**Background**

Schools and small labs want to teach pick-and-place on a real machine at the bench. Industrial arms are too heavy and dear for a class, and they hide how they work. We need a desktop palletizing arm with a suction cup: it picks small boxes and blocks, keeps them level and stacks them. It will sell from a teaching catalogue, about 100 a year.

**Goals**

- Carry 0.2 kg.
- Pick from the bench 210 mm from the turning axis, and lift to 150 mm at that distance.
- Turn through at least 160°, at 90°/s. The motions that reach and lift run at 60°/s.
- Keep the load level within 2° and return to a spot within 3 mm.
- Find its own position after switching on.
- Let students see how each motion is made.
- Let a teacher tighten or replace worn parts with hand tools.

**Constraints**

- The arm is fixed to a school bench and used indoors at 15 to 30 °C, for several hours a day.
- It weighs no more than 1.7 kg without its control box, so that one person can carry and fix it.
- The separate control box gives 12 V, of which the arm may draw 30 W, and a vacuum of 0.5 bar through hose of 4 mm bore. The box can be fitted with drives to suit the arm.
- Leads and hose must survive the full swing without snagging.
- Price matters: this is a low to middle-priced product, but it must outlast a toy.
- The maker is a small teaching-equipment workshop. It can't pay for moulds at this volume, and one person assembles every arm.

# The design

**Reach first, then weight**

The payload weighs 2 N, so strength will hardly be the trouble. Reach, play and the weight of the arm itself will be. I put the shoulder axis 134 mm above the bench and make both links 120 mm long. The cup sits 38 mm ahead of the wrist and its lip 47 mm below. With the upper arm level and the lip on the bench, the wrist is 87 mm below the shoulder, so the cup reaches 120 + √(120² − 87²) + 38 = 241 mm. Links of 100 mm would give 187 mm and miss the 210. At shoulder height the reach is 264 mm, which is the worst case for tilt.

The obvious layout puts a motor at each joint. A 42 mm stepper weighs 0.28 kg, more than the payload. At the elbow it would add 0.28 × 9.81 × 0.12 = 0.33 N m to the shoulder, and a fourth one at the wrist, to level the tool, up to 0.28 × 9.81 × 0.226 = 0.62 N m more. A small servo at the wrist would be light enough, but its leads would flex over two joints and its levelling would be hidden in software.

So no motor sits beyond the shoulder: one hangs in the base and two ride low on the turret. One of these two swings the upper arm. The other swings a 39 mm lever on the same axle, and a 120 mm rod carries that motion to an equally long tail on the forearm. Two more parallelograms, with 27 mm short sides and joined by an elbow plate, keep the wrist level. Students can follow every motion by eye.

**What the motors must hold**

I allow 0.08 kg for wrist and tool, and 0.10 kg for forearm, elbow plate and front rod. The shoulder motor lifts all that and the payload at the elbow's radius: 0.38 × 9.81 × 0.12 = 0.45 N m, or about 0.5 with the upper arm. The elbow motor needs about 0.35. At the base, 0.023 kg m² brought to 90°/s in 0.2 s takes 0.18 N m.

The stepper gives 0.45 N m at 1.5 A. I run it at 0.85 A to keep it cool, which leaves 0.26 N m, so direct drive fails. Through 4.5:1, with 95% passed by the belt and 80% left at speed, each axis has 0.87 N m running, and up to 1.54 N m as a short ramp starts, at 1.2 A. A 60-tooth wheel would leave only 0.58 N m for the shoulder, so I take 90 teeth on 20.

Printed gears could give this ratio, but 0.2 mm of backlash at the wheel's rim would be 1.8 mm at the cup. A closed GT2 belt of 200 mm avoids that, and sets the centres at 38.3 mm. There is no idler: each motor slides up to 1.5 mm either way in slots at 45° to the belt. Its four long screws enter from the back, into tapped steel strips, so a teacher can tension a belt without taking the links off. For the base's belt the arm must first come off the bench, because that motor's back is only 9 mm above it.

**A turntable without wobble**

Two ball bearings fit in the low base, but their centres are only 6.4 mm apart, so 0.01 mm of play becomes 0.4 mm at full reach. I leave them the belt's pull and give the tilt to a 25 × 42 mm thrust bearing. A spring under the spindle, squeezed 4.4 mm at 47 N/mm, holds it shut with about 205 N. With some 10 N of turret weight, its balls all stay loaded up to 215 × 0.01675 / 2 = 1.8 N m. Payload and links ask about 0.95.

**Plastic links on metal joints**

At 100 a year, without moulds, the structure is filament-printed. PETG suits it better than PLA, since I expect the motors to run some 35 K above the room and PLA would soften against them. That rise is an estimate, still to be tested. Each piece gets a flat face for the bed where it can. The forearm is printed on edge, so that its fork and bearing faces are upright walls.

Printed holes aren't accurate enough for bearings, so their seats are reamed to 12.95 mm for a 13 mm ring. The eyes of each rod are reamed in one jig, because their distance decides whether the parallelogram is true.

Plastic also creeps under a clamped bolt. Each M6 pivot is therefore clamped through metal alone: washers, turned brass and the inner rings. The brass bushes are pressed into a fork after its link is in, until they meet the bearings, so the fork's printed width doesn't matter. No driver or spanner grips a bush once it is in, so each is tapped M7. The thread's core is 6.1 mm wide, which the M6 bolt still clears. Lever and upper arm ride side by side on one such bolt, each on its own bearings.

The drive rod works hardest when the elbow is folded to 38°. A motor pushing at its ramp torque then loads it with 1.54 / (0.039 × sin 38°) = 64 N. That is under 2 MPa beside its bearings, and their press fit adds at most 2000 × 0.05 / 13 = 8 MPa, against some 45 for PETG.

**Air, leads and homing**

The bellows cup is 14.8 mm wide inside its lip. At 0.5 bar it holds 172 mm² × 0.05 = 8.6 N, four times the payload. A bought holder with 4 mm of spring stroke forgives a height error when stacking.

The hose is tied to the rear levelling rod and slides through two eyes on the turret, outside the belts. A loop behind the base takes up the swing. The turret's leads do the same between two ties, and all leads plug into one small board at the base.

Each axis homes on a microswitch wired normally closed, so a broken lead reads as tripped. The switches sit in slots and are set to trip just before a solid stop takes the load.

**Putting it together**

The base is built up from its ring. The turret drops in with its belt already laid, and is sprung down from below. The motors go onto the cheeks, then both links slide between them with their belts before the shoulder bolt passes. Brace, forearm, wrist, levelling rods and tool follow. It comes apart with ordinary drivers and spanners, and a drawing screw for the pressed bushes. That is an M7 screw with a nut and a tube of 10 mm bore and 12 mm outside, and it comes with the arm. The tube stands on the fork, and the nut, turned against it, pulls the bush out. The shoulder's M6 bolt and nut press the bushes back, one at a time.

**Against the brief**

- Payload 0.2 kg: met, with 0.87 N m against 0.5 at the shoulder and 0.35 at the elbow.
- Reach at the bench: met, 241 mm. Lift at 210 mm out: met, 226 mm, with the forearm at its upper limit of 16°.
- Swing: met, 180° between stops. Speeds: met, since 90°/s asks only 68 rpm of a motor, and 0.87 N m is left there.
- Level within 2°: to be tested. At the ends of travel the levelling rods come within about 20° of dead centre, where their play counts three times.
- Return within 3 mm: to be tested. A full motor step is 0.4° at the joint, or 1.8 mm at full reach, so it depends on microstepping and play.
- Self-homing and visible motions: met. Hand-tool service: met for the belts, once the drawing screw is there. A screwdriver tightens the belts, and to change one at the shoulder the drawing screw first pulls the bushes. Even the longest, at the wrist, holds with only some 5 MPa × 0.3 × π × 9 × 12 = 509 N, which takes 0.2 × 509 × 0.007 = 0.7 N m on the spanner. Where two bearings share a seat, as in a rod's eye, the elbow plate or the base, they block each other's way out, so a puller or spare pieces with their bearings in must still be provided.
- Mass: not shown. The estimate is 1.58 kg with leads and hose, which leaves 0.12 kg for the motor guards. The whole has to be weighed, and pared down if it's over.
- Power: not shown, with only 2 W to spare on an estimate. Three warm motors at ramp current lose 22 W and deliver at most 6 W, 28 W in all, without the drivers' own loss. Unless the measured draw stays under 30 W, the axes mustn't ramp together.
- Vacuum and hose: met, with barbs for the 4 mm bore and 8.6 N at the cup. Life of the arm, and of its leads and hose over the full swing: to be tested. Fixing to the bench: met, with three M4 screws from below.
- Heat over hours of use: not yet met. In a 30 °C room the motors' bare metal would reach 30 + 35 = 65 °C and burn a hand that rests on it, so they need vented plastic guards with openings for the screwdriver. To let these pass, the base switch's post ends at 68.5 mm, level with the flag that it stops. That leaves 6.2 mm under the turret's motors, where a post of 71 mm would leave 3.7. Behind those motors the leads pass at about 3 mm, too close for a guard and its air gap, so guards and a new route for the leads have to be worked out together. The motors must then be tested in a 30 °C room with the guards on. The 2.4 mm of PETG clamped under each motor can creep at that heat; if the belts slacken, these seats must be metal.
- Price and assembly time: not costed; both have to be before release. Reaming and some 125 small fasteners are the hand work I accept in place of moulds.

Two weak spots stay open. Without encoders a lost step goes unseen until the next homing, so the controller must check the axes against their switches between stacks. Shoulder and lever have a solid stop only at their home end; at the other end the controller alone limits them. Stops must be added there, as the front rod's dead centre is only 20° past the lever's limit.

Two more I can't accept among pupils. Without brakes the arm sinks when power is cut. Belts and rods are open, so fingers can be pinched. Both call for a clear screen round the whole sweep, closed on top and screwed to the bench, with a door that stays locked until the arm is down and the motors are off; a test must show that it also stays locked in a power cut. Until then the arm isn't safe enough for a class. The screen's size round arm and hose, the door's lock and its wiring to the control box have to be worked out. Screen, motor guards, the added stops, drawing screw and the puller or spare pieces are missing from the model below and must all be there before release. They add to a price still to be costed.

design.py (build123d, millimetres) builds the pieces and their assembly, and ends with product, the parts list, where each made piece names the folder of its shop programs. Its other words: bodies: what moves as one, the first standing still; joins: how the copies of a body hold; joints: a tree, each at 0 in the pose drawn; stops: copies that meet at the end of a range; loops: pins that close a linkage; couples: gears, screws, belts and cables; followers: pushed along until they touch; springs: their two ends; cables: drawn only; order: each copy with the way it comes from, and how far; show: about six seconds of the product at work; stands: false if it is held, hung or bolted down; mounted: what a wall, door or bench holds; yearly: how many are made in a year; spec: the ratings, loads, sizes and flows of such a product; drives: what moves each axis; tools: tool points with their payload. Part 1 of 3:

FILE: design.py
"""Desktop palletizing arm: three belt-driven axes, two levelling parallelograms and a sprung suction cup."""
import math

from build123d import *


# ---------------------------------------------------------------- axes and pose
SHOULDER_Z = 134
LINK = 120                                  # upper arm, forearm and all three rods, pivot to pivot
CRANK = 39                                  # the lever is as long as the forearm's tail, for a true parallelogram
LEVEL_ARM, REAR_ANGLE, FRONT_ANGLE = 27, 154, 50    # short sides of the levelling parallelograms
UPPER_ANGLE, FORE_ANGLE = 33.5, -85.5       # above the horizontal
LEVER_ANGLE = FORE_ANGLE + 180
ELBOW_ANGLE = LEVER_ANGLE - UPPER_ANGLE     # between the links
BASE_TURN = -9                              # the front leg against the arm's plane
BASE_SWING, UPPER_RANGE, ELBOW_RANGE = 90, (0, 135), (38, 141)
LEVER_RANGE = (70, 196)                     # forearm from 110 below the horizontal, 20 short of the front rod's dead centre, to 16 above

# ---------------------------------------------------------------- standard parts
M2_HOLE, M3_HOLE, M4_HOLE, M6_HOLE = 2.3, 3.4, 4.4, 6.4
M3_HEAD_HOLE, PIN_HEAD_D = 6.2, 7.6
INSERT_L, M3_INSERT, M4_INSERT = 4, 4, 5
TAPPING_PILOT, TAPPING_HOLE = 1.9, 2.4      # for the 2.2 mm thread-forming screws
WASHER_M4, WASHER_M6 = 0.8, 1.6
TIE_W, TIE_T = 3, 1.6                       # slot for a cable tie
LEAD = 0.4                                  # lead-in of seats and bores
BEARINGS = {    # bore, inner ring, outside, width, flange diameter, flange thickness
    "F686": (6, 8.2, 13, 5, 15, 1.1),
    "F624": (4, 6.9, 13, 5, 15, 1),
    "F626": (6, 9.5, 19, 6, 22, 1.5),
}
BEARING_D, BEARING_W, FLANGE_D, FLANGE_T = BEARINGS["F686"][2:]
CENTRE_D, _, CENTRE_FLANGE_D, CENTRE_FLANGE_T = BEARINGS["F626"][2:]
PRESS = 0.05                                # interference of a bearing, bush or spindle in its reamed seat
SEAT, SEAT_DEPTH, EYE_DEPTH = BEARING_D - PRESS, BEARING_W - FLANGE_T, BEARING_W - BEARINGS["F624"][5]
RELIEF = 0.4                                # under one flange of a pair, so that the bolt never loads the balls
BUSH_SEAT, PIN_SEAT, PIN_GRIP = 9, 6, 6     # reamed for the bushes of the M6 pivots and the M4 pins
THRUST_BORE, THRUST_D, THRUST_H, THRUST_RING = 25, 42, 11, 3.2      # 51105
MOTOR_W, MOTOR_L, MOTOR_HOLES, PILOT_D, SHAFT_D, SHAFT_L = 42, 38, 31, 22, 5, 24    # NEMA 17
FRONT_CAP, REAR_CAP, MOTOR_SINK, BOOT_L = 8.5, 10, 2.6, 1.5
MOTOR_THROUGH, FLAT_L = 3.2, 20             # the four holes for rear mounting; the shaft's flat
# A motor's slots lie aslant to its belt: their flank carries the pilot, and the clamp holds it along them.
# Sliding it sets the centres by about 1 each way
TENSION, SLOT_SLANT, SLOT_PLAY = 1.5, 45, 0.4
STRIP_L, STRIP_W, STRIP_T, STRIP_R = MOTOR_HOLES + 6, 6, 1.5, 1.5     # nut strip for two motor screws
MOTOR_FLOOR = 2.4                           # plastic between a motor's face and its strips: under 4 MPa at 0.2 N m a screw
PITCH, BIG_TEETH, SMALL_TEETH, BELT_TEETH, BELT_W = 2, 90, 20, 100, 6       # GT2, 200 mm loop
CORD, BELT_BACK = 0.254, 0.38               # GT2: pitch line to the land, and to the back
CENTRES = 38.32                             # what the 200 mm loop gives
BELT_PHASE = -0.25                          # first tooth from the crown of the large pulley
BIG_R, SMALL_R = (n * PITCH / (2 * math.pi) for n in (BIG_TEETH, SMALL_TEETH))
SET_SCREW_Z = 7.4
SWITCH_L, SWITCH_W, SWITCH_HOLES = 12.8, 5.8, 6.5       # D2F microswitch
SWITCH_HINGE, SWITCH_RISE, SWITCH_PINS = (-5.2, 5.6), 12, 5.08
SWITCH_SLIDE = 1.2                          # toward its flag: each switch is set to trip before the flag meets its stop

# ---------------------------------------------------------------- base
RING_SIDES, RING_R, RING_INNER, RING_T = 9, 57, 47.5, 5
LEG_ANGLES, MOTOR_ANGLE = (0, 80, 240), 160     # the motor, as long as the other two, hangs in the widest gap
FOOT_IN, FOOT_OUT, FOOT_W, FOOT_Z = 43.5, 53.5, 38, 11
FOOT_SCREW = (48.3, 15)
LEG_IN, LEG_OUT, LEG_W, LEG_BEVEL = 25, 35, 34, 1.5
LEG_SCREW = (30, 12)
BENCH_HOLE = 37.5
PLATE_Z, PLATE_T = 41, 6
PLATE_FRONT, PLATE_LEFT = -47, -15
POST_T, POST_W, POST_TOPS = 6, 12, (68.5, 67.4)     # the switch's post is level with the base flag
BASE_SWITCH = (LEG_OUT - POST_T - SWITCH_W / 2, -39.5, 60.5)
HOUSING_Z, HOUSING_H, HOUSING_TOP_R, BOSS_H, TAB_T = PLATE_Z + PLATE_T, 10, 27, 4, 4
THRUST_Z, CENTRE_BOSS_H = 50, 9.4
SPINDLE_D, SPINDLE_L, SPINDLE_HEAD, SPINDLE_THREAD = 6, 40, (10, 4.5), (5, 9.5)     # ISO 7379 shoulder screw
SPRING_WIRE, SPRING_MEAN, SPRING_TURNS, SPRING_FREE, SPRING_FITTED = 2, 10, 5.5, 18, 13.6   # DIN 2098, 47 N/mm: 205 N as fitted
SEAT_WASHER = 1.2                           # ISO 7093 M5, under the spring
FLAG_FACE = BASE_SWITCH[1] + 6.2            # where the base flag meets its stop: the switch has tripped, and its lever is 0.4 short of home
FLAG_R, FLAG_BACK = 46.5, -40               # the flag's tip, and the angle of its other edge there
BASE_PULLEY_Z, BASE_BELT_Z, RIM = 58, 62, 2.4
PULLEY_SCREW = 12                           # half the square under the turret
BOARD_W, BOARD_H, BOARD_R, BOARD_T = 50, 31, 2, 1.6
BOARD_X, BOARD_Z = 55, 27                   # along the base motor's line, and above the bench
HOLDER_T, HOLDER_FOOT, PIN_ROOM = 10.4, (34.5, -44), 2.4    # the board's holder
HOLDER_TIES = (21, 35)                      # for the arm's leads and for the controller's cable
MOTOR_SOCKETS = [(x, 12) for x in (-12, 0, 12)]
SWITCH_SOCKETS = [(x, 0.5) for x in (-8.5, 0, 8.5)]
MAIN_SOCKET = (0, -9.5)
BOARD_HOLES = [(x, way * MAIN_SOCKET[1]) for x in (-21, 21) for way in (-1, 1)]     # one pair flanks the main socket
PH_PITCH, FIT_PITCH, FIT_COLUMNS = 2, 3, 9  # JST PH, Molex Micro-Fit 3.0
UNION_AT, UNION_D, UNION_TURN, UNION_RISE = (71, -12), 6, -35, 6.5
TONGUE_IN, TONGUE_SIDE, TONGUE_END = MOTOR_W / 2 + TENSION + 0.6, 31, 80    # the plate's tongue beside the base motor
SHELF_SCREWS = [(x, -27) for x in (48, 65)]                 # tie the motor's shelf, the tongue and the holder together

# ---------------------------------------------------------------- turret; "side" is the distance from the arm's middle plane toward -y
FLOOR_Z, FLOOR_T, FLOOR_FRONT, LUG_FRONT, LUG_W = 68.5, 6, 28, 33, 8
CHEEK_IN, CHEEK_T = 20, 5
CHEEK_OUT, CHEEK_HALF = CHEEK_IN + CHEEK_T, MOTOR_W / 2
AXLE_SINK = 1
CHEEK_WINDOWS, STRIP_WINDOW = (93.5, 104), 6.6      # in the front edges; round the motor screws' tips
SPINDLE_SINK = 3.6                          # the centre bolt's head in the floor
# The hose runs down outside the belts and clear of the drive rod, through an eye on the ear and one on the brace: x, side, z
EAR_EYE, BRACE_EYE, GUIDE_D, GUIDE_WALL, GUIDE_H = (-36.5, 21.3, 140), (-50, 14, 93), 8, 1.6, 4
BRACE_T, BRACE_HOLES, FIN_HALF, BRACE_TIE_Z = 4, (90, 100), 7.5, 90
EYE_TILT, EYE_WEB, TIE_OUT = 45, 7, 22      # the brace's eye and tie post lead hose and leads rearward, over the base's pulley and posts
ARM_SWITCH, ARM_SWITCH_TILT = (-27, 107.4), 30      # tilted clear of the drive rod's eye
HORN_SIDES, HORN_OUT = (-7, -2.5), 18.5     # the stop for upper arm and lever
SHIM, SPACER_D, SPACER_BORE, PIN_SPACER_D = 1, 8.2, 6.2, 9
COLLAR_AT, COLLAR_T, COLLAR_PLAY = 0.4, 1.3, 1      # keeps a sleeve within the bolt's lead-in, and then runs clear
HUB_POCKET, POCKET_D = 2.4, FLANGE_D + 0.4  # sinks the upper arm's inner bearing, and centres the hub spacer
STEP_D, STEP_T = 12, 0.6                    # a step washer's wide side, which lies on a bush or the spring
PULLEY_T = 7
PULLEY_OUT = CHEEK_IN - SHIM
PULLEY_IN = PULLEY_OUT - PULLEY_T
HUB_SCREW_R, HUB_SCREW_FLOOR = 12, 3.8
WINDOW_R, WINDOW_ANGLE = (10.5, 23.5), 46
SPIGOT_R, SPIGOT_L = 8.3, 1                 # 45 degree cone that centres an arm pulley

# ---------------------------------------------------------------- links
EYE_R, DRIVE_EYE_R, EYE_SIDES, ROD_T, ROD_W, EDGE = 10.8, 10, 10, 2 * EYE_DEPTH, 7.5, 1.2
KNEE = (24, 10.5)
TIE_AT = 19                                 # from the eye toward the knee
LOW_TIE_AT = 38                             # from the other eye
HUB_HALF, HUB_CORNER, NOSE_HALF, UPPER_FAR, UPPER_NEAR = 12.5, 2, 9.3, -5, 7
LEVER_IN, LEVER_HUB = -8, 16
LEVER_FLANK = ((6.6, LEVER_HUB), (CRANK + 3, 6.5))
FLAG_L, FLAG_T, STOP_T = 31, 3, 2.8         # the upper arm's switch flag and stop lug
FORK_GAP = 2                                # each side of a link in its fork; the bearing's flange leaves 0.9 of it
FORK_FAR, FORK_NEAR, FORK_OUT = UPPER_FAR - FORK_GAP, UPPER_NEAR + FORK_GAP, 15
ELBOW_HEAD = FORK_FAR - (FORK_OUT - FORK_NEAR)      # the bolt's washer is sunk to here, so that both bushes are alike
FORE_ROOT, FORE_TIP, FORE_FLANGE, FORE_END = (12, 10.5), (108, 6.8), 3, 8
WINDOW_FIRST, WINDOW_STEP, WINDOW_L, WINDOWS = 14, 20, 13, 5
DRIVE_ROD_SIDE = FORK_NEAR - WASHER_M4 - BEARING_W
PLATE_SIDE = FORK_OUT + SHIM + BEARING_W    # middle of the elbow plate
PIN_FACE = PLATE_SIDE + BEARING_W           # the bosses that carry the levelling rods
PIN_HEAD = PIN_FACE - PIN_GRIP
LEVEL_SIDE = PIN_FACE + WASHER_M4 + BEARING_W

# ---------------------------------------------------------------- wrist and tool, from the wrist axis
BLOCK_HALF, BLOCK_IN, BLOCK_BOTTOM, BRIDGE_X = 21, FORE_END + FORK_GAP, -9, 11.5
LAP_X, LAP_Z, TOOL_TOP = (16.5, 29.3), -4, 1
TOOL_SCREW = (23.3, 15)
CUP_X, NOSE_R, BUSH_D = 38, 9.6, 10         # M10 x 1 bush
BUSH_TOP, BUSH_BOTTOM, ADAPTER_TOP, CUP_TOP, CUP_LIP = 5.5, -12, -21, -29.5, -47
STEM_TOP, HOSE_Z, AIR_D = 8.5, 16.5, 2.4
PORT_D, PORT_L = 5, 3                       # M5 port in the stem's head
STROKE, BARB_L, WIRE_D = 4, 7, 1.4
HOSE_D = 6                                  # polyurethane, 4 mm bore
CUP_STRETCH = 0.4                           # a side, over the stem's nipple

UP = (Align.CENTER, Align.CENTER, Align.MIN)
DOWN = (Align.CENTER, Align.CENTER, Align.MAX)
FLIP = Rot(180, 0, 0)


# ================================================================ helpers
def polar(r, angle):
    return r * math.cos(math.radians(angle)), r * math.sin(math.radians(angle))


def turned(points, angle):
    c, s = polar(1, angle)
    return [(x * c - y * s, x * s + y * c) for x, y in points]


def both_sides(points):
    """A closed outline from its half above the X axis."""
    return [*points, *[(x, -y) for x, y in reversed(points) if y]]


def outline(points):
    """A polygon in the current sketch, whichever way its corners run."""
    area = sum(a[0] * b[1] - b[0] * a[1] for a, b in zip(points, [*points[1:], points[0]]))
    Polygon(*(points if area > 0 else points[::-1]), align=None)


def prism(points, z0, z1, plane=Plane.XY, mode=Mode.ADD):
    with BuildSketch(plane.offset(z0)) as sketch:
        outline(points)
    extrude(sketch.sketch, z1 - z0, dir=plane.z_dir, mode=mode)


def lathe(points, mode=Mode.ADD):
    """Revolves (radius, z) corners about Z."""
    with BuildSketch(Plane.XZ) as sketch:
        outline(points)
    revolve(sketch.sketch, Axis.Z, mode=mode)


def bore(d, z0, z1, low=0, high=0):
    """A hole along Z at the current locations, with lead-in chamfers at its low and high mouth."""
    with Locations((0, 0, z0)):
        Cylinder(d / 2, z1 - z0, align=UP, mode=Mode.SUBTRACT)
        if low:
            Cone(d / 2 + low, d / 2, low, align=UP, mode=Mode.SUBTRACT)
    if high:
        with Locations((0, 0, z1)):
            Cone(d / 2, d / 2 + high, high, align=DOWN, mode=Mode.SUBTRACT)


def hexagon(flats, z0, z1):
    """A hexagon with both ends chamfered at 30 degrees."""
    corner = flats / math.sqrt(3)
    edge = (corner - flats / 2) * math.tan(math.radians(30))
    with BuildPart() as part:
        lathe([(0, z0), (flats / 2 - 0.05, z0), (corner + 0.05, z0 + edge), (corner + 0.05, z1 - edge), (flats / 2 - 0.05, z1), (0, z1)])
        prism([polar(corner, 60 * k) for k in range(6)], z0, z1, mode=Mode.INTERSECT)
    return part.part


def rims(part, axis=Axis.Z):
    """The outer edges of a piece's two end faces."""
    faces = part.faces().filter_by(axis).group_by(axis)
    return [e for f in (*faces[0], *faces[-1]) for e in f.outer_wire().edges()]


def gt2_wheel(teeth, start=0):
    tip = teeth * PITCH / (2 * math.pi) - CORD
    with BuildSketch() as sketch:
        Circle(tip - 0.01)
        with PolarLocations(tip - 0.18, teeth, start):
            Circle(0.6, mode=Mode.SUBTRACT)
    return sketch.sketch


def bearing_seat(z0, z1):
    """For two flanged bearings, at the current locations."""
    bore(SEAT, z0, z1 - RELIEF, LEAD, LEAD)
    bore(FLANGE_D + 0.2, z1 - RELIEF, z1)


def motor_slots(middle, z0, z1):
    """NEMA 17 seat; the belt pulls toward -X, and holds the pilot on that flank. middle: the width of the central slot."""
    with BuildPart() as cutter:
        with BuildSketch(Plane.XY.offset(z0)), Locations(polar(SLOT_PLAY / 2 - 0.05, -SLOT_SLANT)):
            SlotCenterToCenter(2 * TENSION, middle, rotation=90 - SLOT_SLANT)
            with Locations(*FACE_HOLES):
                SlotCenterToCenter(2 * TENSION, M3_HOLE, rotation=90 - SLOT_SLANT)
        extrude(amount=z1 - z0)
    return cutter.part


def switch_slots(z0, z1):
    """For a switch's two screws, which lie along X; it slides toward +Y."""
    with BuildPart() as cutter:
        with BuildSketch(Plane.XY.offset(z0)), Locations((0, SWITCH_SLIDE / 2)), GridLocations(SWITCH_HOLES, 0, 2, 1):
            SlotCenterToCenter(SWITCH_SLIDE, M2_HOLE, rotation=90)
        extrude(amount=z1 - z0)
    return cutter.part


def hose_eye(root, half):
    """An eye about Z at the origin, on a web that reaches to x = root and is 2 x half wide there."""
    r = GUIDE_D / 2 + GUIDE_WALL
    with BuildPart() as eye:
        prism(both_sides([(root, half), (r / 2, r), (-r / 2, r), (-r, r / 2)]), -GUIDE_H / 2, GUIDE_H / 2)
        bore(GUIDE_D, -GUIDE_H / 2, GUIDE_H / 2, LEAD, LEAD)
    return eye.part


def tie_anchor():
    """A bridge for a cable tie at the current location; the leads run along X."""
    Box(TIE_W + 4, ROD_W, (ROD_T + TIE_T) / 2, align=UP)
    Box(TIE_W, ROD_W, TIE_T, align=UP, mode=Mode.SUBTRACT)


def at_legs(x, y):
    return [p for a in LEG_ANGLES for p in turned([(x, -y), (x, y)], a)]


def ph_pins(centre, ways):
    return [(centre[0] + (k - (ways - 1) / 2) * PH_PITCH, centre[1]) for k in range(ways)]


def fit_pins(centre):
    return [(centre[0] + (k - (FIT_COLUMNS - 1) / 2) * FIT_PITCH, centre[1] + row * FIT_PITCH / 2) for row in (1, -1) for k in range(FIT_COLUMNS)]


def fit_pegs(centre):
    return [(centre[0] + way * (FIT_COLUMNS + 1) / 2 * FIT_PITCH, centre[1] - 2.44) for way in (-1, 1)]


REAR_PIN, FRONT_PIN = polar(LEVEL_ARM, REAR_ANGLE), polar(LEVEL_ARM, FRONT_ANGLE)
SIDE_SHIFT, TAKE_UP = polar(TENSION, SLOT_SLANT)        # a motor's travel each way, across its belt and along it
HUB_SCREWS = [polar(HUB_SCREW_R, 45 + 90 * k) for k in range(4)]
SQUARE = [(1, 1), (-1, 1), (-1, -1), (1, -1)]
FACE_HOLES = [(x * MOTOR_HOLES / 2, y * MOTOR_HOLES / 2) for x, y in SQUARE]
KNEE_ANGLE = math.degrees(math.atan2(KNEE[1], KNEE[0]))
ROD_TIES = (Rot(0, 0, KNEE_ANGLE) * Pos(TIE_AT, 0), Pos(LINK, 0) * Rot(0, 0, math.degrees(math.atan2(KNEE[1], KNEE[0] - LINK))) * Pos(LOW_TIE_AT, 0))
BASE_MIDDLE = BASE_TURN + MOTOR_ANGLE - 180
BASE_RANGE = (BASE_MIDDLE - BASE_SWING, BASE_MIDDLE + BASE_SWING)


# ================================================================ printed pieces: base
def make_base_ring():
    with BuildPart() as ring:
        with BuildSketch():
            RegularPolygon(RING_R, RING_SIDES, rotation=180 / RING_SIDES)
            RegularPolygon(RING_INNER, RING_SIDES, rotation=180 / RING_SIDES, mode=Mode.SUBTRACT)
            for angle in LEG_ANGLES:
                outline(turned(both_sides([(50, 18), (FOOT_IN - 1, 18), (FOOT_IN - 1, 10), (BENCH_HOLE - 5.5, 4)]), angle))
            x, y = HOLDER_FOOT                  # ear for the board holder's foot
            outline(turned([polar(RING_R, -60), (x + 2.5, y - 5.4), (x + 5.4, y - 2.5), (x + 5.4, y + 11), (x - 6, y)], MOTOR_ANGLE))
        extrude(amount=RING_T)
        chamfer(rims(ring), 0.6)
        for way in (-1, 1):                     # a driver passes here to the base motor's outer screws
            x, y = CENTRES + MOTOR_HOLES / 2 - 3, way * (MOTOR_HOLES / 2 - 3)
            prism(turned([(x, y), (x + 4, y - way * 4), (x + 4, 2 * y), (x, 2 * y)], MOTOR_ANGLE), 0, RING_T, mode=Mode.SUBTRACT)
        with Locations(*at_legs(*FOOT_SCREW), *turned([HOLDER_FOOT], MOTOR_ANGLE)):
            bore(M4_INSERT, 0, RING_T)
        with Locations(*[polar(BENCH_HOLE, a) for a in LEG_ANGLES]):    # for M4 screws from under the bench
            bore(M4_INSERT, 0, RING_T)
    return ring.part


def make_leg():
    """Stands on the ring's side that faces +X."""
    half = FOOT_W / 2
    with BuildPart() as leg:
        prism([(FOOT_IN, RING_T), (FOOT_OUT, RING_T), (FOOT_OUT, FOOT_Z), (FOOT_OUT - 1.5, FOOT_Z), (LEG_OUT, PLATE_Z),
               (LEG_IN, PLATE_Z), (LEG_IN, PLATE_Z - 5), (LEG_IN + 6.5, PLATE_Z - 11)], -half, half, Plane.XZ)
        chamfer(leg.edges().filter_by(Axis.Z).group_by(Axis.X)[-1], 1.6)
        prism([(-half, RING_T), (half, RING_T), (half, FOOT_Z), (LEG_W / 2, PLATE_Z), (-LEG_W / 2, PLATE_Z), (-half, FOOT_Z)],
              0, RING_R, Plane.YZ, Mode.INTERSECT)
        for way in (-1, 1):                 # bevels along the slope
            foot, head = Vector(FOOT_OUT - 1.5, way * half, FOOT_Z), Vector(LEG_OUT, way * LEG_W / 2, PLATE_Z)
            with Locations(Plane(foot, z_dir=head - foot, x_dir=(head - foot).cross(Vector(0, 1, 0))) * Pos(0, 0, 4) * Rot(0, 0, 45)):
                Box(LEG_BEVEL, LEG_BEVEL, PLATE_Z, align=UP, mode=Mode.SUBTRACT)
        for way in (-1, 1):                 # room for the base motor to slide
            prism([(LEG_IN, way * (LEG_W / 2 - 2.5)), (LEG_IN + 4, way * (LEG_W / 2 + 1.5)), (LEG_IN, way * (LEG_W / 2 + 1.5))], FOOT_Z, PLATE_Z, mode=Mode.SUBTRACT)
        for way in (-1, 1):                 # notches for the foot screws
            x, y = FOOT_SCREW[0] - 4.3, way * (FOOT_SCREW[1] - 4.3)
            prism([(x, y + way * 2), (x + 2, y), (RING_R, y), (RING_R, way * FOOT_W), (x, way * FOOT_W)], FOOT_Z, PLATE_Z, mode=Mode.SUBTRACT)
        with Locations(*at_legs(*FOOT_SCREW)[:2]):
            bore(M4_HOLE, RING_T, FOOT_Z)
        with Locations(*at_legs(*LEG_SCREW)[:2]):
            bore(M3_INSERT, PLATE_Z - 7, PLATE_Z)
    return leg.part


def make_base_plate():
    """Ties the legs' heads, and carries the base switch with its stop, and the hose union."""
    gap, back, beyond = TONGUE_IN, CENTRES - MOTOR_W / 2 - 1, CENTRES + MOTOR_W / 2 + BOOT_L + 0.6
    with BuildPart() as plate:
        with BuildSketch() as sketch:
            outline([(PLATE_LEFT, PLATE_FRONT), (LEG_OUT, PLATE_FRONT), (LEG_OUT, 19),
                     *turned([(LEG_OUT, -18), (LEG_OUT, 18)], LEG_ANGLES[1]),
                     *turned([(27, -TONGUE_SIDE), (TONGUE_END, -TONGUE_SIDE), (TONGUE_END, UNION_AT[1] + 7), (beyond + 3, UNION_AT[1] + 7),
                              (beyond, UNION_AT[1] + 4), (beyond, -gap), (back + 3, -gap), (back, 3 - gap), (back, gap - 3), (back + 3, gap), (22, gap)], MOTOR_ANGLE),
                     *turned([(LEG_OUT, -18), (LEG_OUT, 3)], LEG_ANGLES[2])])
            fillet(sketch.vertices().group_by(Axis((0, 0, 0), polar(1, MOTOR_ANGLE)))[-1], 2)
            fillet(sketch.vertices().sort_by(Axis.Y)[-1], 2)
        extrude(amount=PLATE_T)
        for x, way, top in zip((LEG_OUT - POST_T / 2, PLATE_LEFT + POST_T / 2), (-1, 1), POST_TOPS):
            front, high = PLATE_FRONT, top - PLATE_Z        # the bevel lets the shoulder motor's leads pass
            prism([(front, PLATE_T), (front + POST_W, PLATE_T), (front + POST_W, high), (front + 2, high), (front, high - 2)], x - POST_T / 2, x + POST_T / 2, Plane.YZ)
            root = x + way * POST_T / 2
            prism([(root, PLATE_T), (root + way * 5, PLATE_T), (root, PLATE_T + 6)], -front - POST_W + 1, -front - 1, Plane.XZ)
        rear, high = PLATE_FRONT + POST_W, FLOOR_Z - PLATE_Z    # the flag lands on this pad, not on the switch
        prism([(rear, high), (FLAG_FACE, high), (FLAG_FACE, high - 3), (rear, high - 5)], LEG_OUT - POST_T, LEG_OUT, Plane.YZ)
        prism([(LEG_OUT - 1, PLATE_FRONT), (LEG_OUT, PLATE_FRONT), (LEG_OUT, PLATE_FRONT + 1)], 0, POST_TOPS[0], mode=Mode.SUBTRACT)
        with Locations(Plane.YZ), Locations(*[(BASE_SWITCH[1], BASE_SWITCH[2] - PLATE_Z + way * SWITCH_HOLES / 2) for way in (-1, 1)]):
            bore(M2_HOLE, PLATE_LEFT, PLATE_LEFT + POST_T)
        add(Plane((0, BASE_SWITCH[1], BASE_SWITCH[2] - PLATE_Z), (0, 0, -1), (1, 0, 0)) * switch_slots(LEG_OUT - POST_T, LEG_OUT), mode=Mode.SUBTRACT)
        bore(CENTRE_FLANGE_D + 2, 0, PLATE_T, LEAD, LEAD)       # round the lower bearing's flange and the spring
        with Locations(*at_legs(*LEG_SCREW)):
            bore(M3_HOLE, 0, PLATE_T)
        with Locations(Rot(0, 0, MOTOR_ANGLE)):
            with Locations(UNION_AT):
                bore(M6_HOLE, 0, PLATE_T, high=LEAD)
            with Locations(*SHELF_SCREWS):
                bore(M3_HOLE, 0, PLATE_T)
    return plate.part


def make_board_holder():
    """Stands between ring and tongue, backs the board and covers its pins. Y is up, Z points away from the base motor"""
    half, low, socket = BOARD_W / 2, BOARD_Z - BOARD_H / 2, BOARD_Z - MAIN_SOCKET[1]
    foot_x, foot_z = HOLDER_FOOT[0] - BOARD_X, -HOLDER_FOOT[1] - TONGUE_IN
    upright = Plane((0, 0, 0), (1, 0, 0), (0, 1, 0))
    with BuildPart() as holder:
        prism([(-half, RING_T), (-5, RING_T), (low - RING_T - 5, low), (half, low), (half, PLATE_Z), (-half, PLATE_Z)], 0, HOLDER_T)
        prism([(x + foot_x, -z) for x, z in ((-4.5, 0), (4.5, 0), (4.5, foot_z + 3), (2.5, foot_z + 5), (-2.5, foot_z + 5), (-4.5, foot_z + 3))], RING_T, FOOT_Z, upright)
        for y0, y1 in ((low + 1.6, socket - 7), (socket - 4, PLATE_Z - 1.2)):       # the rib between these bears the plug's push
            prism([(x * (half - 7.5), y1 if y > 0 else y0) for x, y in SQUARE], HOLDER_T - PIN_ROOM, HOLDER_T, mode=Mode.SUBTRACT)
        with Locations(*[Plane((half, y, TIE_W / 2 + 2), (0, 0, 1), (1, 0, 0)) for y in HOLDER_TIES]):
            tie_anchor()
        with Locations(*[(x, BOARD_Z + y) for x, y in BOARD_HOLES]):
            bore(M3_INSERT, HOLDER_T - 6, HOLDER_T)
        with Locations(upright):
            with Locations(*[(x - BOARD_X, y + TONGUE_IN) for x, y in SHELF_SCREWS]):
                bore(M3_INSERT, PLATE_Z - 7, PLATE_Z)
            with Locations((foot_x, -foot_z)):
                bore(M4_HOLE, RING_T, FOOT_Z)
    return holder.part


def make_base_housing():
    """Conical socket for the thrust bearing, with the base motor's shelf and the stop at the far end of the swing."""
    floor, pocket, boss = THRUST_Z - HOUSING_Z, THRUST_D / 2 + 0.2, THRUST_BORE / 2 - 0.3       # the lower race centres itself on the balls
    shelf, finger = CENTRES + MOTOR_W / 2 + 1, SHELF_SCREWS[-1][0] + 4
    with BuildPart() as housing:
        lathe([(0, 0), (LEG_OUT, 0), (LEG_OUT, 2), (HOUSING_TOP_R, HOUSING_H), (0, HOUSING_H)])
        with BuildSketch(Plane.XY.rotated((0, 0, MOTOR_ANGLE))) as sketch:
            outline([(0, -TONGUE_SIDE), (finger, -TONGUE_SIDE), (finger, -TONGUE_IN), (shelf, -TONGUE_IN), (shelf, TONGUE_IN + 1.5), (0, TONGUE_IN + 1.5)])
            fillet(sketch.vertices().filter_by(lambda v: v.X > 0), 2)
        extrude(amount=TAB_T)
        with BuildSketch(Plane.XY.offset(TAB_T)):       # the cone is cleared for the motor's pulley
            outline(turned([(0, 0), polar(shelf, -46), polar(shelf, 46)], MOTOR_ANGLE))
            Circle(pocket + 1.9, mode=Mode.SUBTRACT)
        extrude(amount=HOUSING_H, mode=Mode.SUBTRACT)
        with Locations(*at_legs(*LEG_SCREW)):
            Cylinder(3.9, BOSS_H, align=UP)
            bore(M3_HEAD_HOLE + 0.4, BOSS_H, HOUSING_H)
            bore(M3_HOLE, 0, BOSS_H)
        lathe([(boss, floor), (pocket, floor), (pocket, HOUSING_H - LEAD), (pocket + LEAD, HOUSING_H), (0, HOUSING_H), (0, CENTRE_BOSS_H), (boss, CENTRE_BOSS_H)], Mode.SUBTRACT)
        bore(CENTRE_D - PRESS, 0, CENTRE_BOSS_H, LEAD, LEAD)
        add(Rot(0, 0, MOTOR_ANGLE) * Pos(CENTRES, 0) * motor_slots(PILOT_D + SLOT_PLAY, 0, TAB_T), mode=Mode.SUBTRACT)
        with BuildSketch(Plane.XY.offset(MOTOR_FLOOR)), Locations(Rot(0, 0, MOTOR_ANGLE) * Pos(CENTRES + 5, 0)), GridLocations(0, MOTOR_HOLES, 1, 2):
            RectangleRounded(STRIP_L + 11.6, STRIP_W + 2 * SIDE_SHIFT + 0.4, STRIP_R)   # channels for the nut strips
        extrude(amount=HOUSING_H, mode=Mode.SUBTRACT)
        with Locations(Rot(0, 0, MOTOR_ANGLE) * Pos(CENTRES, 0, MOTOR_FLOOR)):      # blunts the tips between the channels and the pilot's slot
            Box(16, MOTOR_HOLES, TAB_T, align=UP, mode=Mode.SUBTRACT)
        top = FLOOR_Z - HOUSING_Z - 0.2                 # the stop leans over a strip, into the flag's way
        prism([(-15, TAB_T), (-7, TAB_T), (-7, TAB_T + 1), (3.5, top - 5.5), (3.5, top), (0, top), (0, top - 3), (-5, top - 3), (-15, TAB_T + 3)],
              FLAG_R - 5, FLAG_R + 1.5, Plane.YZ.rotated((0, 0, FLAG_BACK + 2 * BASE_SWING)))
        with Locations(*turned(SHELF_SCREWS, MOTOR_ANGLE)):
            bore(M3_HOLE, 0, TAB_T)
    return housing.part


def make_base_pulley():
    """90 teeth; sits on the thrust bearing and carries the flag for the base switch and both stops."""
    top, groove = FLOOR_Z - BASE_PULLEY_Z, THRUST_Z + THRUST_H - BASE_PULLEY_Z
    spigot, clear = THRUST_BORE / 2 - 0.1, 0.6          # above the upper bearing's flange
    with BuildPart() as pulley:
        extrude(gt2_wheel(BIG_TEETH, BASE_MIDDLE - math.degrees(BELT_PHASE / BIG_R)), top - RIM)
        with Locations((0, 0, top)):
            Cylinder(BIG_R, RIM, align=DOWN)
        flag = [(10, -22), (22, FLAG_FACE), (33, FLAG_FACE), polar(FLAG_R, FLAG_BACK), polar(24, FLAG_BACK)]    # as it lies on the switch
        with BuildSketch(Plane.XY.offset(top)) as sketch:
            outline(turned(flag, BASE_TURN - BASE_RANGE[0]))
            fillet(sketch.vertices(), 1)
        extrude(amount=-RIM)
        lathe([(0, 0), (THRUST_D / 2 + 1, 0), (THRUST_D / 2 + 0.5, groove), (spigot, groove), (spigot, clear + LEAD), (spigot - LEAD, clear), (0, clear)], Mode.SUBTRACT)
        bore(SPINDLE_D - PRESS, 0, top, high=LEAD)
        with GridLocations(2 * PULLEY_SCREW, 2 * PULLEY_SCREW, 2, 2):
            bore(M3_INSERT, top - 5.8, top)
    return pulley.part


# ================================================================ printed pieces: turret
def make_turret():
    """Floor and two cheeks; the near cheek has the ear for the rear levelling rod."""
    axle, half = SHOULDER_Z - FLOOR_Z, CHEEK_HALF
    ear, shaft = (REAR_PIN[0], axle + REAR_PIN[1]), axle - CENTRES
    sunk, wide, high = CHEEK_OUT - MOTOR_FLOOR, STRIP_T / 2 + 0.15, STRIP_W / 2 + TAKE_UP + 0.15
    seat = Plane((0, 0, shaft), (0, 0, -1), (0, -1, 0))
    front = [(-half, 0), (half, 0), (half, axle - 4), (9.5, axle + 9.5)]
    with BuildPart() as turret:
        prism([(-half, 0), (FLOOR_FRONT, 0), (FLOOR_FRONT, 1.5), (FLOOR_FRONT - 4.5, FLOOR_T), (-half, FLOOR_T)], -CHEEK_OUT, CHEEK_OUT, Plane.XZ)
        prism([*front, (-1, axle + 9.5), (ear[0] + 4, ear[1] + 6.5), (ear[0] - 3, ear[1] + 6.5), (ear[0] - 7, ear[1] + 2), (ear[0] - 7, ear[1] - 3), (-half, axle - 5)],
              CHEEK_IN, CHEEK_OUT, Plane.XZ)
        prism([*front, (-9.5, axle + 9.5), (-half, axle - 4)], -CHEEK_OUT, -CHEEK_IN, Plane.XZ)
        chamfer([e for e in turret.edges().filter_by(Plane.XZ) if abs(e.center().Y) > CHEEK_OUT - 0.1 and e.center().Z > axle - 4], 0.8)
        for lug, gusset in ((CHEEK_OUT - LUG_W, CHEEK_IN), (-CHEEK_OUT, -CHEEK_OUT)):
            prism([(half, 0), (LUG_FRONT, 0), (LUG_FRONT, 2.5), (LUG_FRONT - 3, FLOOR_T), (half, FLOOR_T)], lug, lug + LUG_W, Plane.XZ)
            prism([(half, FLOOR_T), (half + 4, FLOOR_T), (half, FLOOR_T + 6)], gusset, gusset + CHEEK_T, Plane.XZ)
        for way in (-1, 1):
            prism([(half - 3, way * CHEEK_IN), (half - 3, way * (CHEEK_IN - 1.5)), (3 - half, way * (CHEEK_IN - 1.5)), (3 - half, way * CHEEK_IN)], FLOOR_T, FLOOR_T + 1.2)
            # The nut strips slide into gabled tunnels from the rear; pushed home, they line up with the slots' front ends
            with BuildSketch(Plane.YZ.offset(-half)), Locations((way * (sunk - wide), shaft)), GridLocations(0, MOTOR_HOLES, 1, 2):
                outline([(-wide, -high), (wide, -high), (wide, high), (0, high + wide), (-wide, high)])
            extrude(amount=half + STRIP_L / 2 + SIDE_SHIFT, mode=Mode.SUBTRACT)
            with Locations(seat), Locations(*FACE_HOLES):
                bore(STRIP_WINDOW, *sorted((way * CHEEK_IN, way * (sunk - 1))))
            with Locations(*[(half, way * (CHEEK_IN + CHEEK_T / 2), z - FLOOR_Z) for z in CHEEK_WINDOWS]):
                Box(6, 1.8, 3.6, mode=Mode.SUBTRACT)
        add(seat * motor_slots(PILOT_D + SLOT_PLAY, -CHEEK_OUT, CHEEK_OUT), mode=Mode.SUBTRACT)
        add(Pos(EAR_EYE[0], -EAR_EYE[1], EAR_EYE[2] - FLOOR_Z) * hose_eye(10, 2.5))
        with Locations(Plane.XZ):
            with Locations((0, axle)):
                bore(2 * BIG_R + 4, 0, CHEEK_IN)        # clears the eye's web of the belt
                bore(BUSH_SEAT, AXLE_SINK - CHEEK_OUT, CHEEK_OUT - AXLE_SINK, LEAD, LEAD)
                bore(13.6, CHEEK_OUT - AXLE_SINK, CHEEK_OUT, high=LEAD)
                bore(12.6, -CHEEK_OUT, AXLE_SINK - CHEEK_OUT, low=LEAD)
            with Locations(ear):
                bore(M4_INSERT, CHEEK_IN, CHEEK_OUT)
        with Locations(Plane.YZ), Locations(*[(way * (CHEEK_IN + CHEEK_T / 2), z - FLOOR_Z) for way in (-1, 1) for z in BRACE_HOLES]):
            bore(TAPPING_PILOT, -half, -half + 6.5)
        bore(SPINDLE_D + 0.2, 0, FLOOR_T - SPINDLE_SINK, high=0.2)
        bore(SPINDLE_HEAD[0] + 0.5, FLOOR_T - SPINDLE_SINK, FLOOR_T)
        with GridLocations(2 * PULLEY_SCREW, 2 * PULLEY_SCREW, 2, 2):
            bore(M3_HOLE, 0, FLOOR_T)
            bore(M3_HEAD_HOLE, FLOOR_T - 3, FLOOR_T)
    return turret.part


def make_brace():
    """Ties the cheeks' rear edges; its fin carries the shoulder and elbow switches and their stop. Z points rearward"""
    low, high = BRACE_HOLES[0] - 4, BRACE_HOLES[1] + 3.5
    z, out = ARM_SWITCH[1], -ARM_SWITCH[0] - CHEEK_HALF
    with BuildPart() as brace:
        prism([(y, x) for x, y in both_sides([(low, CHEEK_OUT - 2), (low + 2, CHEEK_OUT), (high - 1, CHEEK_OUT), (high, CHEEK_OUT - 1),
                                              (high, CHEEK_IN - 1), (low + 11, CHEEK_IN - 5)])], 0, BRACE_T)
        prism([(low, 0), (z + 8, 0), (z + 0.5, out + 7), (z - 4.5, out + 7), (z - 9, BRACE_T), (low, BRACE_T)], -FIN_HALF, FIN_HALF, Plane.YZ)
        # The upper arm's lug lands on the horn's root and the lever's spacer on its tip, each just before its switch lever bottoms
        (x0, z0), (x1, z1) = turned(LEVER_FLANK, LEVER_RANGE[1])
        lug = [(SHOULDER_Z + z0 + (z1 - z0) * (-CHEEK_HALF - rear - x0) / (x1 - x0), rear) for rear in (0, 7)]
        tip = SHOULDER_Z + polar(CRANK, LEVER_RANGE[1])[1] - PIN_SPACER_D / 2
        prism([(z - 9, 0), *lug, (tip, 11), (tip, HORN_OUT), (z + 4, HORN_OUT), (z - 4.5, out + 7)], *HORN_SIDES, Plane.YZ)
        eye = Plane((BRACE_EYE[1], BRACE_EYE[2], -BRACE_EYE[0] - CHEEK_HALF), (0, 0, -1), (0, 1, 0)).location * Rot(0, EYE_TILT, 0)
        add(eye * hose_eye(EYE_WEB, ROD_W / 2))
        web = [(eye * Pos(EYE_WEB, 0, way * GUIDE_H / 2)).position for way in (1, -1)]
        prism([(low, 0), (BRACE_EYE[2], 0), *[(p.Y, p.Z) for p in web]], BRACE_EYE[1] - ROD_W / 2, BRACE_EYE[1] + ROD_W / 2, Plane.YZ)
        add(Plane.YZ * Pos(z, out) * Rot(0, 0, ARM_SWITCH_TILT - 90) * switch_slots(-FIN_HALF, FIN_HALF), mode=Mode.SUBTRACT)
        with Locations((0, BRACE_TIE_Z)):       # the leads are tied under this post
            Box(ROD_W, ROD_T, TIE_OUT + TIE_W / 2 + 2, align=UP)
        with Locations((0, BRACE_TIE_Z, TIE_OUT)):
            Box(ROD_W, TIE_T, TIE_W, mode=Mode.SUBTRACT)
        with Locations(*[(way * (CHEEK_IN + CHEEK_T / 2), z) for way in (-1, 1) for z in BRACE_HOLES]):
            bore(TAPPING_HOLE, 0, BRACE_T)
    return brace.part


def make_arm_pulley():
    """90 teeth, four windows; z = 0 lies on the upper arm or the lever."""
    with BuildPart() as pulley:
        extrude(gt2_wheel(BIG_TEETH), PULLEY_T)
        with BuildSketch() as windows:
            for k in range(4):
                outline(turned([(0, 0), polar(BIG_R, -WINDOW_ANGLE / 2), polar(BIG_R, WINDOW_ANGLE / 2)], 90 * k))
            Circle(WINDOW_R[1], mode=Mode.INTERSECT)
            Circle(WINDOW_R[0], mode=Mode.SUBTRACT)
        extrude(windows.sketch, PULLEY_T, mode=Mode.SUBTRACT)
        bore(POCKET_D, PULLEY_T - FLANGE_T - RELIEF, PULLEY_T)
        bore(SEAT, 0, PULLEY_T - FLANGE_T - RELIEF, SPIGOT_R + 0.1 - SEAT / 2, LEAD)
        with Locations(*HUB_SCREWS):
            bore(M3_HOLE, 0, PULLEY_T)
            bore(M3_HEAD_HOLE, HUB_SCREW_FLOOR, PULLEY_T)
    return pulley.part


# ================================================================ printed pieces: links. X runs along the link, Z is the side
def spigot(z, way):
    lathe([(0, z), (SPIGOT_R, z), (SPIGOT_R - SPIGOT_L, z + way * SPIGOT_L), (0, z + way * SPIGOT_L)])


def make_upper_arm():
    """A tapered, chamfered beam with a square hub for its pulley."""
    hub, flat, nose = HUB_HALF, HUB_HALF - HUB_CORNER, NOSE_HALF
    square = both_sides([(hub, flat), (flat, hub), (-flat, hub), (-hub, flat)])
    with BuildPart() as arm:
        prism(both_sides([(LINK + nose, 4), (LINK + 4, nose), (flat, hub), (0, hub)]), UPPER_FAR, UPPER_NEAR)
        chamfer([e for e in rims(arm) if e.center().X > hub], 1.5)
        prism(square, UPPER_FAR, PULLEY_IN)
        middle = (UPPER_FAR + UPPER_NEAR) / 2
        prism([(-hub, middle - 5), (5 - hub, middle), (-hub, middle + 5)], 45, 102, Plane.YZ, Mode.SUBTRACT)     # groove along the underside
        # The flag meets its switch as the lever's flank meets the other one; its twin on the far side meets the stop
        (x0, y0), (x1, y1) = LEVER_FLANK
        flag = turned([(x0, y0), (FLAG_L, y0 + (y1 - y0) * (FLAG_L - x0) / (x1 - x0)), (FLAG_L - 3, 5)], LEVER_RANGE[1] - UPPER_RANGE[1])
        for side, thick in ((PULLEY_IN, -FLAG_T), (UPPER_FAR, STOP_T)):
            with BuildSketch(Plane.XY.offset(side)) as sketch:
                outline([(-hub, flat), *flag, (flat, hub), (0, 0)])
                fillet(sketch.vertices().sort_by(Axis.Y)[-1], 1.5)
            extrude(amount=thick)
        spigot(PULLEY_IN, 1)
        bore(POCKET_D, UPPER_FAR, UPPER_FAR + HUB_POCKET, low=LEAD)
        bore(SEAT, UPPER_FAR + HUB_POCKET, PULLEY_IN + SPIGOT_L, low=LEAD)
        with Locations(*HUB_SCREWS):
            bore(M3_INSERT, PULLEY_IN - 5.5, PULLEY_IN)
        with Locations((LINK, 0)):
            bearing_seat(UPPER_FAR, UPPER_NEAR)
    return arm.part


def make_lever():
    root, tip = LEVER_FLANK
    nose = [(CRANK + 6.5, 3), tip]
    with BuildPart() as lever:
        prism(both_sides([*nose, root, (-root[0], LEVER_HUB), (-LEVER_HUB, root[0])]), -PULLEY_IN, LEVER_IN)
        prism(both_sides([*nose, (CRANK - 5, tip[1]), (CRANK - 8, 3.5)]), LEVER_IN - PIN_GRIP, LEVER_IN)
        spigot(-PULLEY_IN, -1)
        bore(SEAT, -PULLEY_IN - SPIGOT_L, LEVER_IN, high=LEAD)
        with Locations(*HUB_SCREWS):
            bore(M3_INSERT, -PULLEY_IN, LEVER_IN)
        with Locations((CRANK, 0)):
            bore(PIN_SEAT, LEVER_IN - PIN_GRIP, LEVER_IN, LEAD, LEAD)
    return lever.part


def fore_half(x):
    return FORE_ROOT[1] + (FORE_TIP[1] - FORE_ROOT[1]) * (x - FORE_ROOT[0]) / (FORE_TIP[0] - FORE_ROOT[0])


def make_forearm():
    """A ladder that tapers both ways from its fork; the near prong runs on as the tail."""
    rows = [(-6.5 - CRANK, 3, FORK_OUT), (-3 - CRANK, 7, FORK_OUT), (10 - CRANK, 7, FORK_OUT), (-4, 9.5, FORK_OUT), (*FORE_ROOT, FORK_OUT),
            (*FORE_TIP, FORE_END), (LINK - 4, 9.5, FORE_END), (LINK + 4, 9.5, FORE_END), (LINK + 9.5, 3.5, FORE_END)]
    with BuildPart() as arm:
        for x, wide, deep in rows:
            with BuildSketch(Plane.YZ.offset(x)) as section:
                Rectangle(2 * wide, 2 * deep)
                chamfer(section.vertices(), 1)
        loft(ruled=True)
        prism([(-LINK, 13), (11.5, 13), (11.5, 5.5), (WINDOW_FIRST, 5.5), (WINDOW_FIRST, 3.5), (35, -13), (-LINK, -13)], FORK_FAR, FORK_NEAR, mode=Mode.SUBTRACT)
        prism(both_sides([(-8, 3), (2, 13), (-LINK, 13)]), -FORK_OUT, FORK_FAR, mode=Mode.SUBTRACT)
        for k in range(WINDOWS):
            x = WINDOW_FIRST + k * WINDOW_STEP
            prism(both_sides([(e, fore_half(e) - FORE_FLANGE) for e in (x + WINDOW_L, x)]), -FORK_OUT, FORK_OUT, mode=Mode.SUBTRACT)
        bore(12.4, -FORK_OUT, ELBOW_HEAD)
        bore(BUSH_SEAT, ELBOW_HEAD, FORK_OUT, LEAD, LEAD)
        with Locations((LINK, 0)):
            bearing_seat(-FORE_END, FORE_END)
        with Locations((-CRANK, 0)):
            bore(PIN_SEAT, FORK_NEAR, FORK_OUT, low=LEAD)
    return arm.part


def rod(path, eye):
    """A rod along path, with a ten-sided eye for two F624 at each end."""
    with BuildPart() as part:
        with BuildSketch():
            steps = [Vector(*b) - Vector(*a) for a, b in zip(path, path[1:])]
            normals = [Vector(-s.Y, s.X).normalized() for s in steps]
            mitres = [(a + b) / (1 + a.dot(b)) for a, b in zip([normals[0], *normals], [*normals, normals[-1]])]
            edges = [[(p[0] + way * m.X * ROD_W / 2, p[1] + way * m.Y * ROD_W / 2) for p, m in zip(path, mitres)] for way in (1, -1)]
            outline(edges[0] + edges[1][::-1])
            for end, step in ((path[0], steps[0]), (path[-1], steps[-1])):
                with Locations(end):
                    RegularPolygon(eye, EYE_SIDES, rotation=math.degrees(math.atan2(step.Y, step.X)))
        extrude(amount=ROD_T / 2, both=True)
        chamfer(rims(part), EDGE)
        with Locations(path[0], path[-1]):
            bearing_seat(-ROD_T / 2, ROD_T / 2)
    return part.part


def make_drive_rod():
    return rod([(0, 0), (LINK, 0)], DRIVE_EYE_R)

def make_levelling_rod():
    """Cranked near its first eye, to pass the elbow nut."""
    with BuildPart() as part:
        add(rod([(0, 0), KNEE, (LINK, 0)], EYE_R))
        with Locations(*ROD_TIES):
            Box(TIE_W, 2 * ROD_W, TIE_T, mode=Mode.SUBTRACT)        # slots for the hose's ties
    return part.part


def make_elbow_plate():
    half, head, face = SEAT_DEPTH, PIN_HEAD - PLATE_SIDE, PIN_FACE - PLATE_SIDE
    (rx, ry), (fx, fy) = REAR_PIN, FRONT_PIN
    with BuildPart() as plate:
        prism([(-10.5, 2), (-10.5, -4), (-5, -10.5), (4, -10.5), (10, -4), (10, 5), (fx + 7, fy - 4), (fx + 7, fy + 3), (fx + 3, fy + 7), (fx - 4, fy + 7),
               (8, 25), (-13.5, 25), (rx - 4, ry + 6), (rx - 7, ry + 2), (rx - 7, ry - 3), (rx - 3, ry - 7), (-14, ry - 7)], -half, half)
        chamfer(rims(plate), EDGE)
        with Locations(REAR_PIN, FRONT_PIN):
            with Locations((0, 0, half)):
                Cone(5.6, 4.8, face - half, align=UP)
            bore(PIN_HEAD_D + 0.8, -half, head - 0.3)       # the pin's head lies in here, on the end of its bush
            bore(PIN_SEAT, head - 0.3, face, (PIN_HEAD_D + 0.8 - PIN_SEAT) / 2, LEAD)
        bearing_seat(-half, half)
    return plate.part


def make_wrist_block():
    """A fork round the forearm, an ear for the front rod and a tongue for the tool plate. Z is up, the wrist axis is Y."""
    fx, fz = FRONT_PIN
    heel = [(LAP_X[0], TOOL_TOP), (LAP_X[0], LAP_Z), (LAP_X[1], LAP_Z), (LAP_X[1], BLOCK_BOTTOM), (-1.5, BLOCK_BOTTOM), (-7.5, -3)]
    with BuildPart() as block:
        prism([*heel, (-7.5, 3), (-3.5, 7), (3.5, 7), (8.5, 2)], -BLOCK_HALF, BLOCK_HALF, Plane.XZ)
        with BuildPart():                   # the near cheek leans out to the rod, clear of the tool screw
            prism([*heel, (-7.5, 5), (-2, 11), (fx - 5, fz + 5.8), (fx + 2.5, fz + 5.8), (fx + 5.8, fz + 2.5), (fx + 5.8, fz - 3), (LAP_X[0], 6)], BLOCK_IN, PIN_FACE, Plane.XZ)
            prism([(-BLOCK_IN, BLOCK_BOTTOM), (-BLOCK_HALF, BLOCK_BOTTOM), (-BLOCK_HALF, 7.5), (-PIN_FACE, 14),
                   (-PIN_FACE, 2 * fz), (-PIN_HEAD, 2 * fz), (-PIN_HEAD, 16), (-BLOCK_IN, 7)], -LAP_X[1], LAP_X[1], Plane.YZ, Mode.INTERSECT)
        prism(both_sides([(BRIDGE_X, BLOCK_IN - 1), (BRIDGE_X - 1, BLOCK_IN), (-6.7, BLOCK_IN), (-7.5, BLOCK_IN + 0.8)]), BLOCK_BOTTOM, 12, mode=Mode.SUBTRACT)
        with Locations(Plane.XZ):
            with Locations(FRONT_PIN):
                bore(PIN_SEAT, PIN_HEAD, PIN_FACE, high=LEAD)
            bore(BUSH_SEAT, -BLOCK_HALF, BLOCK_HALF, LEAD, LEAD)
        with Locations(*[(TOOL_SCREW[0], way * TOOL_SCREW[1]) for way in (-1, 1)]):
            bore(M4_INSERT, BLOCK_BOTTOM, LAP_Z)
            bore(9, TOOL_TOP, 2 * fz)       # way for the screw's head
    return block.part


def make_tool_plate():
    """Laps over the wrist block's tongue; the step between them squares it."""
    corner = Vector(LAP_X[1] - CUP_X, BLOCK_HALF)
    tangent = polar(NOSE_R, math.degrees(math.atan2(corner.Y, corner.X) - math.acos(NOSE_R / corner.length)))
    with BuildPart() as plate:
        with BuildSketch(Plane.XY.offset(BLOCK_BOTTOM)):
            outline(both_sides([(CUP_X + tangent[0], tangent[1]), (LAP_X[1], BLOCK_HALF), (LAP_X[0] + 0.2, BLOCK_HALF)]))
            with Locations((CUP_X, 0)):
                Circle(NOSE_R)
        extrude(amount=TOOL_TOP - BLOCK_BOTTOM)
        chamfer(plate.edges().group_by(Axis.Z)[-1], LEAD)
        prism(both_sides([(LAP_X[1] + 0.2, BLOCK_HALF), (0, BLOCK_HALF)]), BLOCK_BOTTOM, LAP_Z, mode=Mode.SUBTRACT)
        with Locations((CUP_X, 0)):
            bore(BUSH_D + 0.4, BLOCK_BOTTOM, TOOL_TOP, LEAD, LEAD)
        with Locations(*[(TOOL_SCREW[0], way * TOOL_SCREW[1]) for way in (-1, 1)]):
            bore(M4_HOLE, LAP_Z, TOOL_TOP)
    return plate.part


# ================================================================ turned pieces: of a bearing they touch the inner ring only
# Each pivot is clamped through these alone, metal on metal: 3 N m on M6, 1 N m on M4. The M6 bushes are pressed into their fork
# after the link is in, until they meet its bearings, so the fork's printed width doesn't matter.
# They are tapped M7 x 1 for the drawing screw: their bore of 6.1 is the thread's core, and the M6 bolt clears it.
HUB_SEAT = UPPER_FAR + HUB_POCKET
COLLAR = (COLLAR_AT, COLLAR_AT + COLLAR_T)
SPACERS = {     # outside, bore, length, lead-in, and a collar's diameter, start and end
    "Step washer": (SPACER_D, SPACER_BORE, SHIM, 0.15, (STEP_D, 0, STEP_T)),
    "Hub spacer": (SPACER_D, SPACER_BORE, HUB_SEAT - LEVER_IN - 2 * FLANGE_T, 0.15, (POCKET_D - COLLAR_PLAY, *COLLAR)),
    **{name: (SPACER_D, SPACER_BORE, length, 0.15, (BEARING_D - COLLAR_PLAY, *COLLAR)) for name, length in (
        ("Shoulder sleeve", PULLEY_OUT - BEARING_W - HUB_SEAT - SEAT_DEPTH),
        ("Lever sleeve", PULLEY_OUT - BEARING_W + LEVER_IN - SEAT_DEPTH),
        ("Elbow sleeve", UPPER_NEAR - UPPER_FAR - 2 * SEAT_DEPTH),
        ("Wrist sleeve", 2 * (FORE_END - SEAT_DEPTH)))},
    **{name: (BUSH_SEAT + PRESS, 6.1, length, LEAD, None) for name, length in (
        ("Shoulder bush", CHEEK_OUT - AXLE_SINK - PULLEY_OUT),
        ("Elbow bush", FORK_OUT - UPPER_NEAR - FLANGE_T),
        ("Wrist bush", BLOCK_HALF - FORE_END - FLANGE_T))},
    "Pin bush": (PIN_SEAT + PRESS, 4.1, WASHER_M4 + PIN_GRIP, 0.15, (PIN_SPACER_D, 0, WASHER_M4)),
    "Ear spacer": (PIN_SPACER_D, 4.2, LEVEL_SIDE - BEARING_W - CHEEK_OUT, 0.15, None),
    "Lever spacer": (PIN_SPACER_D, 4.2, DRIVE_ROD_SIDE - BEARING_W - LEVER_IN, 0.15, None),
}
SPACER_EDGE = 0.15


def spacer(name):
    d, hole, length, lead, collar = SPACERS[name]
    with BuildPart() as part:
        Cylinder(d / 2, length, align=UP)
        chamfer(part.edges().group_by(Axis.Z)[-1], lead)
        if collar:
            with Locations((0, 0, collar[1])):
                Cylinder(collar[0] / 2, collar[2] - collar[1], align=UP)
        bore(hole, 0, length, high=SPACER_EDGE)
    return part.part


def make_step_washer():
    return spacer("Step washer")


def make_hub_spacer():
    return spacer("Hub spacer")


def make_lever_sleeve():
    return spacer("Lever sleeve")


def make_shoulder_bush():
    """Tapped M7 x 1 right through, for the drawing screw"""
    return spacer("Shoulder bush")


def make_elbow_bush():
    """Tapped M7 x 1 right through, for the drawing screw"""
    return spacer("Elbow bush")


def make_wrist_bush():
    """Tapped M7 x 1 right through, for the drawing screw"""
    return spacer("Wrist bush")


def make_pin_bush():
    return spacer("Pin bush")


def make_shoulder_sleeve():
    return spacer("Shoulder sleeve")


def make_elbow_sleeve():
    return spacer("Elbow sleeve")


def make_wrist_sleeve():
    return spacer("Wrist sleeve")


def make_lever_spacer():
    return spacer("Lever spacer")


def make_ear_spacer():
    return spacer("Ear spacer")


# ================================================================ flat pieces
def make_nut_strip():
    """Tapped M3 for two motor screws"""
    with BuildPart() as strip:
        with BuildSketch():
            RectangleRounded(STRIP_L, STRIP_W, STRIP_R)
        extrude(amount=STRIP_T)
        with GridLocations(MOTOR_HOLES, 0, 2, 1):
            bore(3, 0, STRIP_T)
    return strip.part


def make_connector_board():
    """The base's connector: six leads in, one cable out to the controller"""
    with BuildPart() as board:
        with BuildSketch():
            RectangleRounded(BOARD_W, BOARD_H, BOARD_R)
            with Locations(*BOARD_HOLES):
                Circle(1.6, mode=Mode.SUBTRACT)
            with Locations(*[p for c in MOTOR_SOCKETS for p in ph_pins(c, 4)], *[p for c in SWITCH_SOCKETS for p in ph_pins(c, 2)]):
                Circle(0.375, mode=Mode.SUBTRACT)
            with Locations(*fit_pins(MAIN_SOCKET), *fit_pegs(MAIN_SOCKET)):
                Circle(0.51, mode=Mode.SUBTRACT)
        extrude(amount=BOARD_T)
    return board.part


# ================================================================ bought pieces
def make_screw(d, length, head, across, high):
    """head: pan, low, button or cap."""
    r, R = d / 2, across / 2
    crown = {"pan": [(R, 0), (R, 0.45 * high), (0.85 * R, 0.75 * high), (0.6 * R, high)], "low": [(R, 0), (R, high - 0.3), (R - 0.3, high)],
             "button": [(R, 0), (R, 0.15 * high), (0.9 * R, 0.42 * high), (0.7 * R, 0.75 * high), (0.42 * R, high)],
             "cap": [(R, 0), (R, 0.9 * high), (0.9 * R, high)]}[head]
    with BuildPart() as screw:
        lathe([(0, -length), (0.78 * r, -length), (r, 0.22 * r - length), (r, 0), *crown, (0, high)])
        with BuildSketch(Plane.XY.offset(high)):
            if head in ("pan", "low"):
                Rectangle(0.52 * across, 0.22 * d)
                Rectangle(0.22 * d, 0.52 * across)
            else:
                RegularPolygon(d * (0.42 if head == "cap" else 0.31), 6, major_radius=False)
        extrude(amount=-0.55 * high, mode=Mode.SUBTRACT)
    return screw.part


def make_centre_bolt():
    """Its ground shank is the base's spindle; the nut is tightened against the shank's end."""
    (across, high), (d, length), r = SPINDLE_HEAD, SPINDLE_THREAD, SPINDLE_D / 2
    end = -SPINDLE_L - length
    with BuildPart() as bolt:
        lathe([(0, end), (d / 2 - 0.5, end), (d / 2, end + 0.5), (d / 2, -SPINDLE_L), (r, -SPINDLE_L),
               (r, 0), (across / 2, 0), (across / 2, high - 0.4), (across / 2 - 0.4, high), (0, high)])
        prism([polar(3 / math.sqrt(3), 60 * k) for k in range(6)], high - 2.5, high, mode=Mode.SUBTRACT)
    return bolt.part


def make_centre_spring():
    """As fitted; both ends are ground flat."""
    with BuildPart() as spring:
        with BuildLine():
            coil = Helix(SPRING_FITTED / SPRING_TURNS, SPRING_FITTED, SPRING_MEAN / 2)
        with BuildSketch(Plane(coil @ 0, z_dir=coil % 0)):
            Circle(SPRING_WIRE / 2)
        sweep(is_frenet=True)
        Box(2 * SPRING_MEAN, 2 * SPRING_MEAN, SPRING_FITTED, align=UP, mode=Mode.INTERSECT)
    return spring.part


def make_set_screw():
    with BuildPart() as screw:
        lathe([(0, -5), (1.15, -5), (1.5, -4.65), (1.5, 0), (0, 0)])
        prism([polar(0.87, 60 * k) for k in range(6)], -2, 0, mode=Mode.SUBTRACT)
    return screw.part
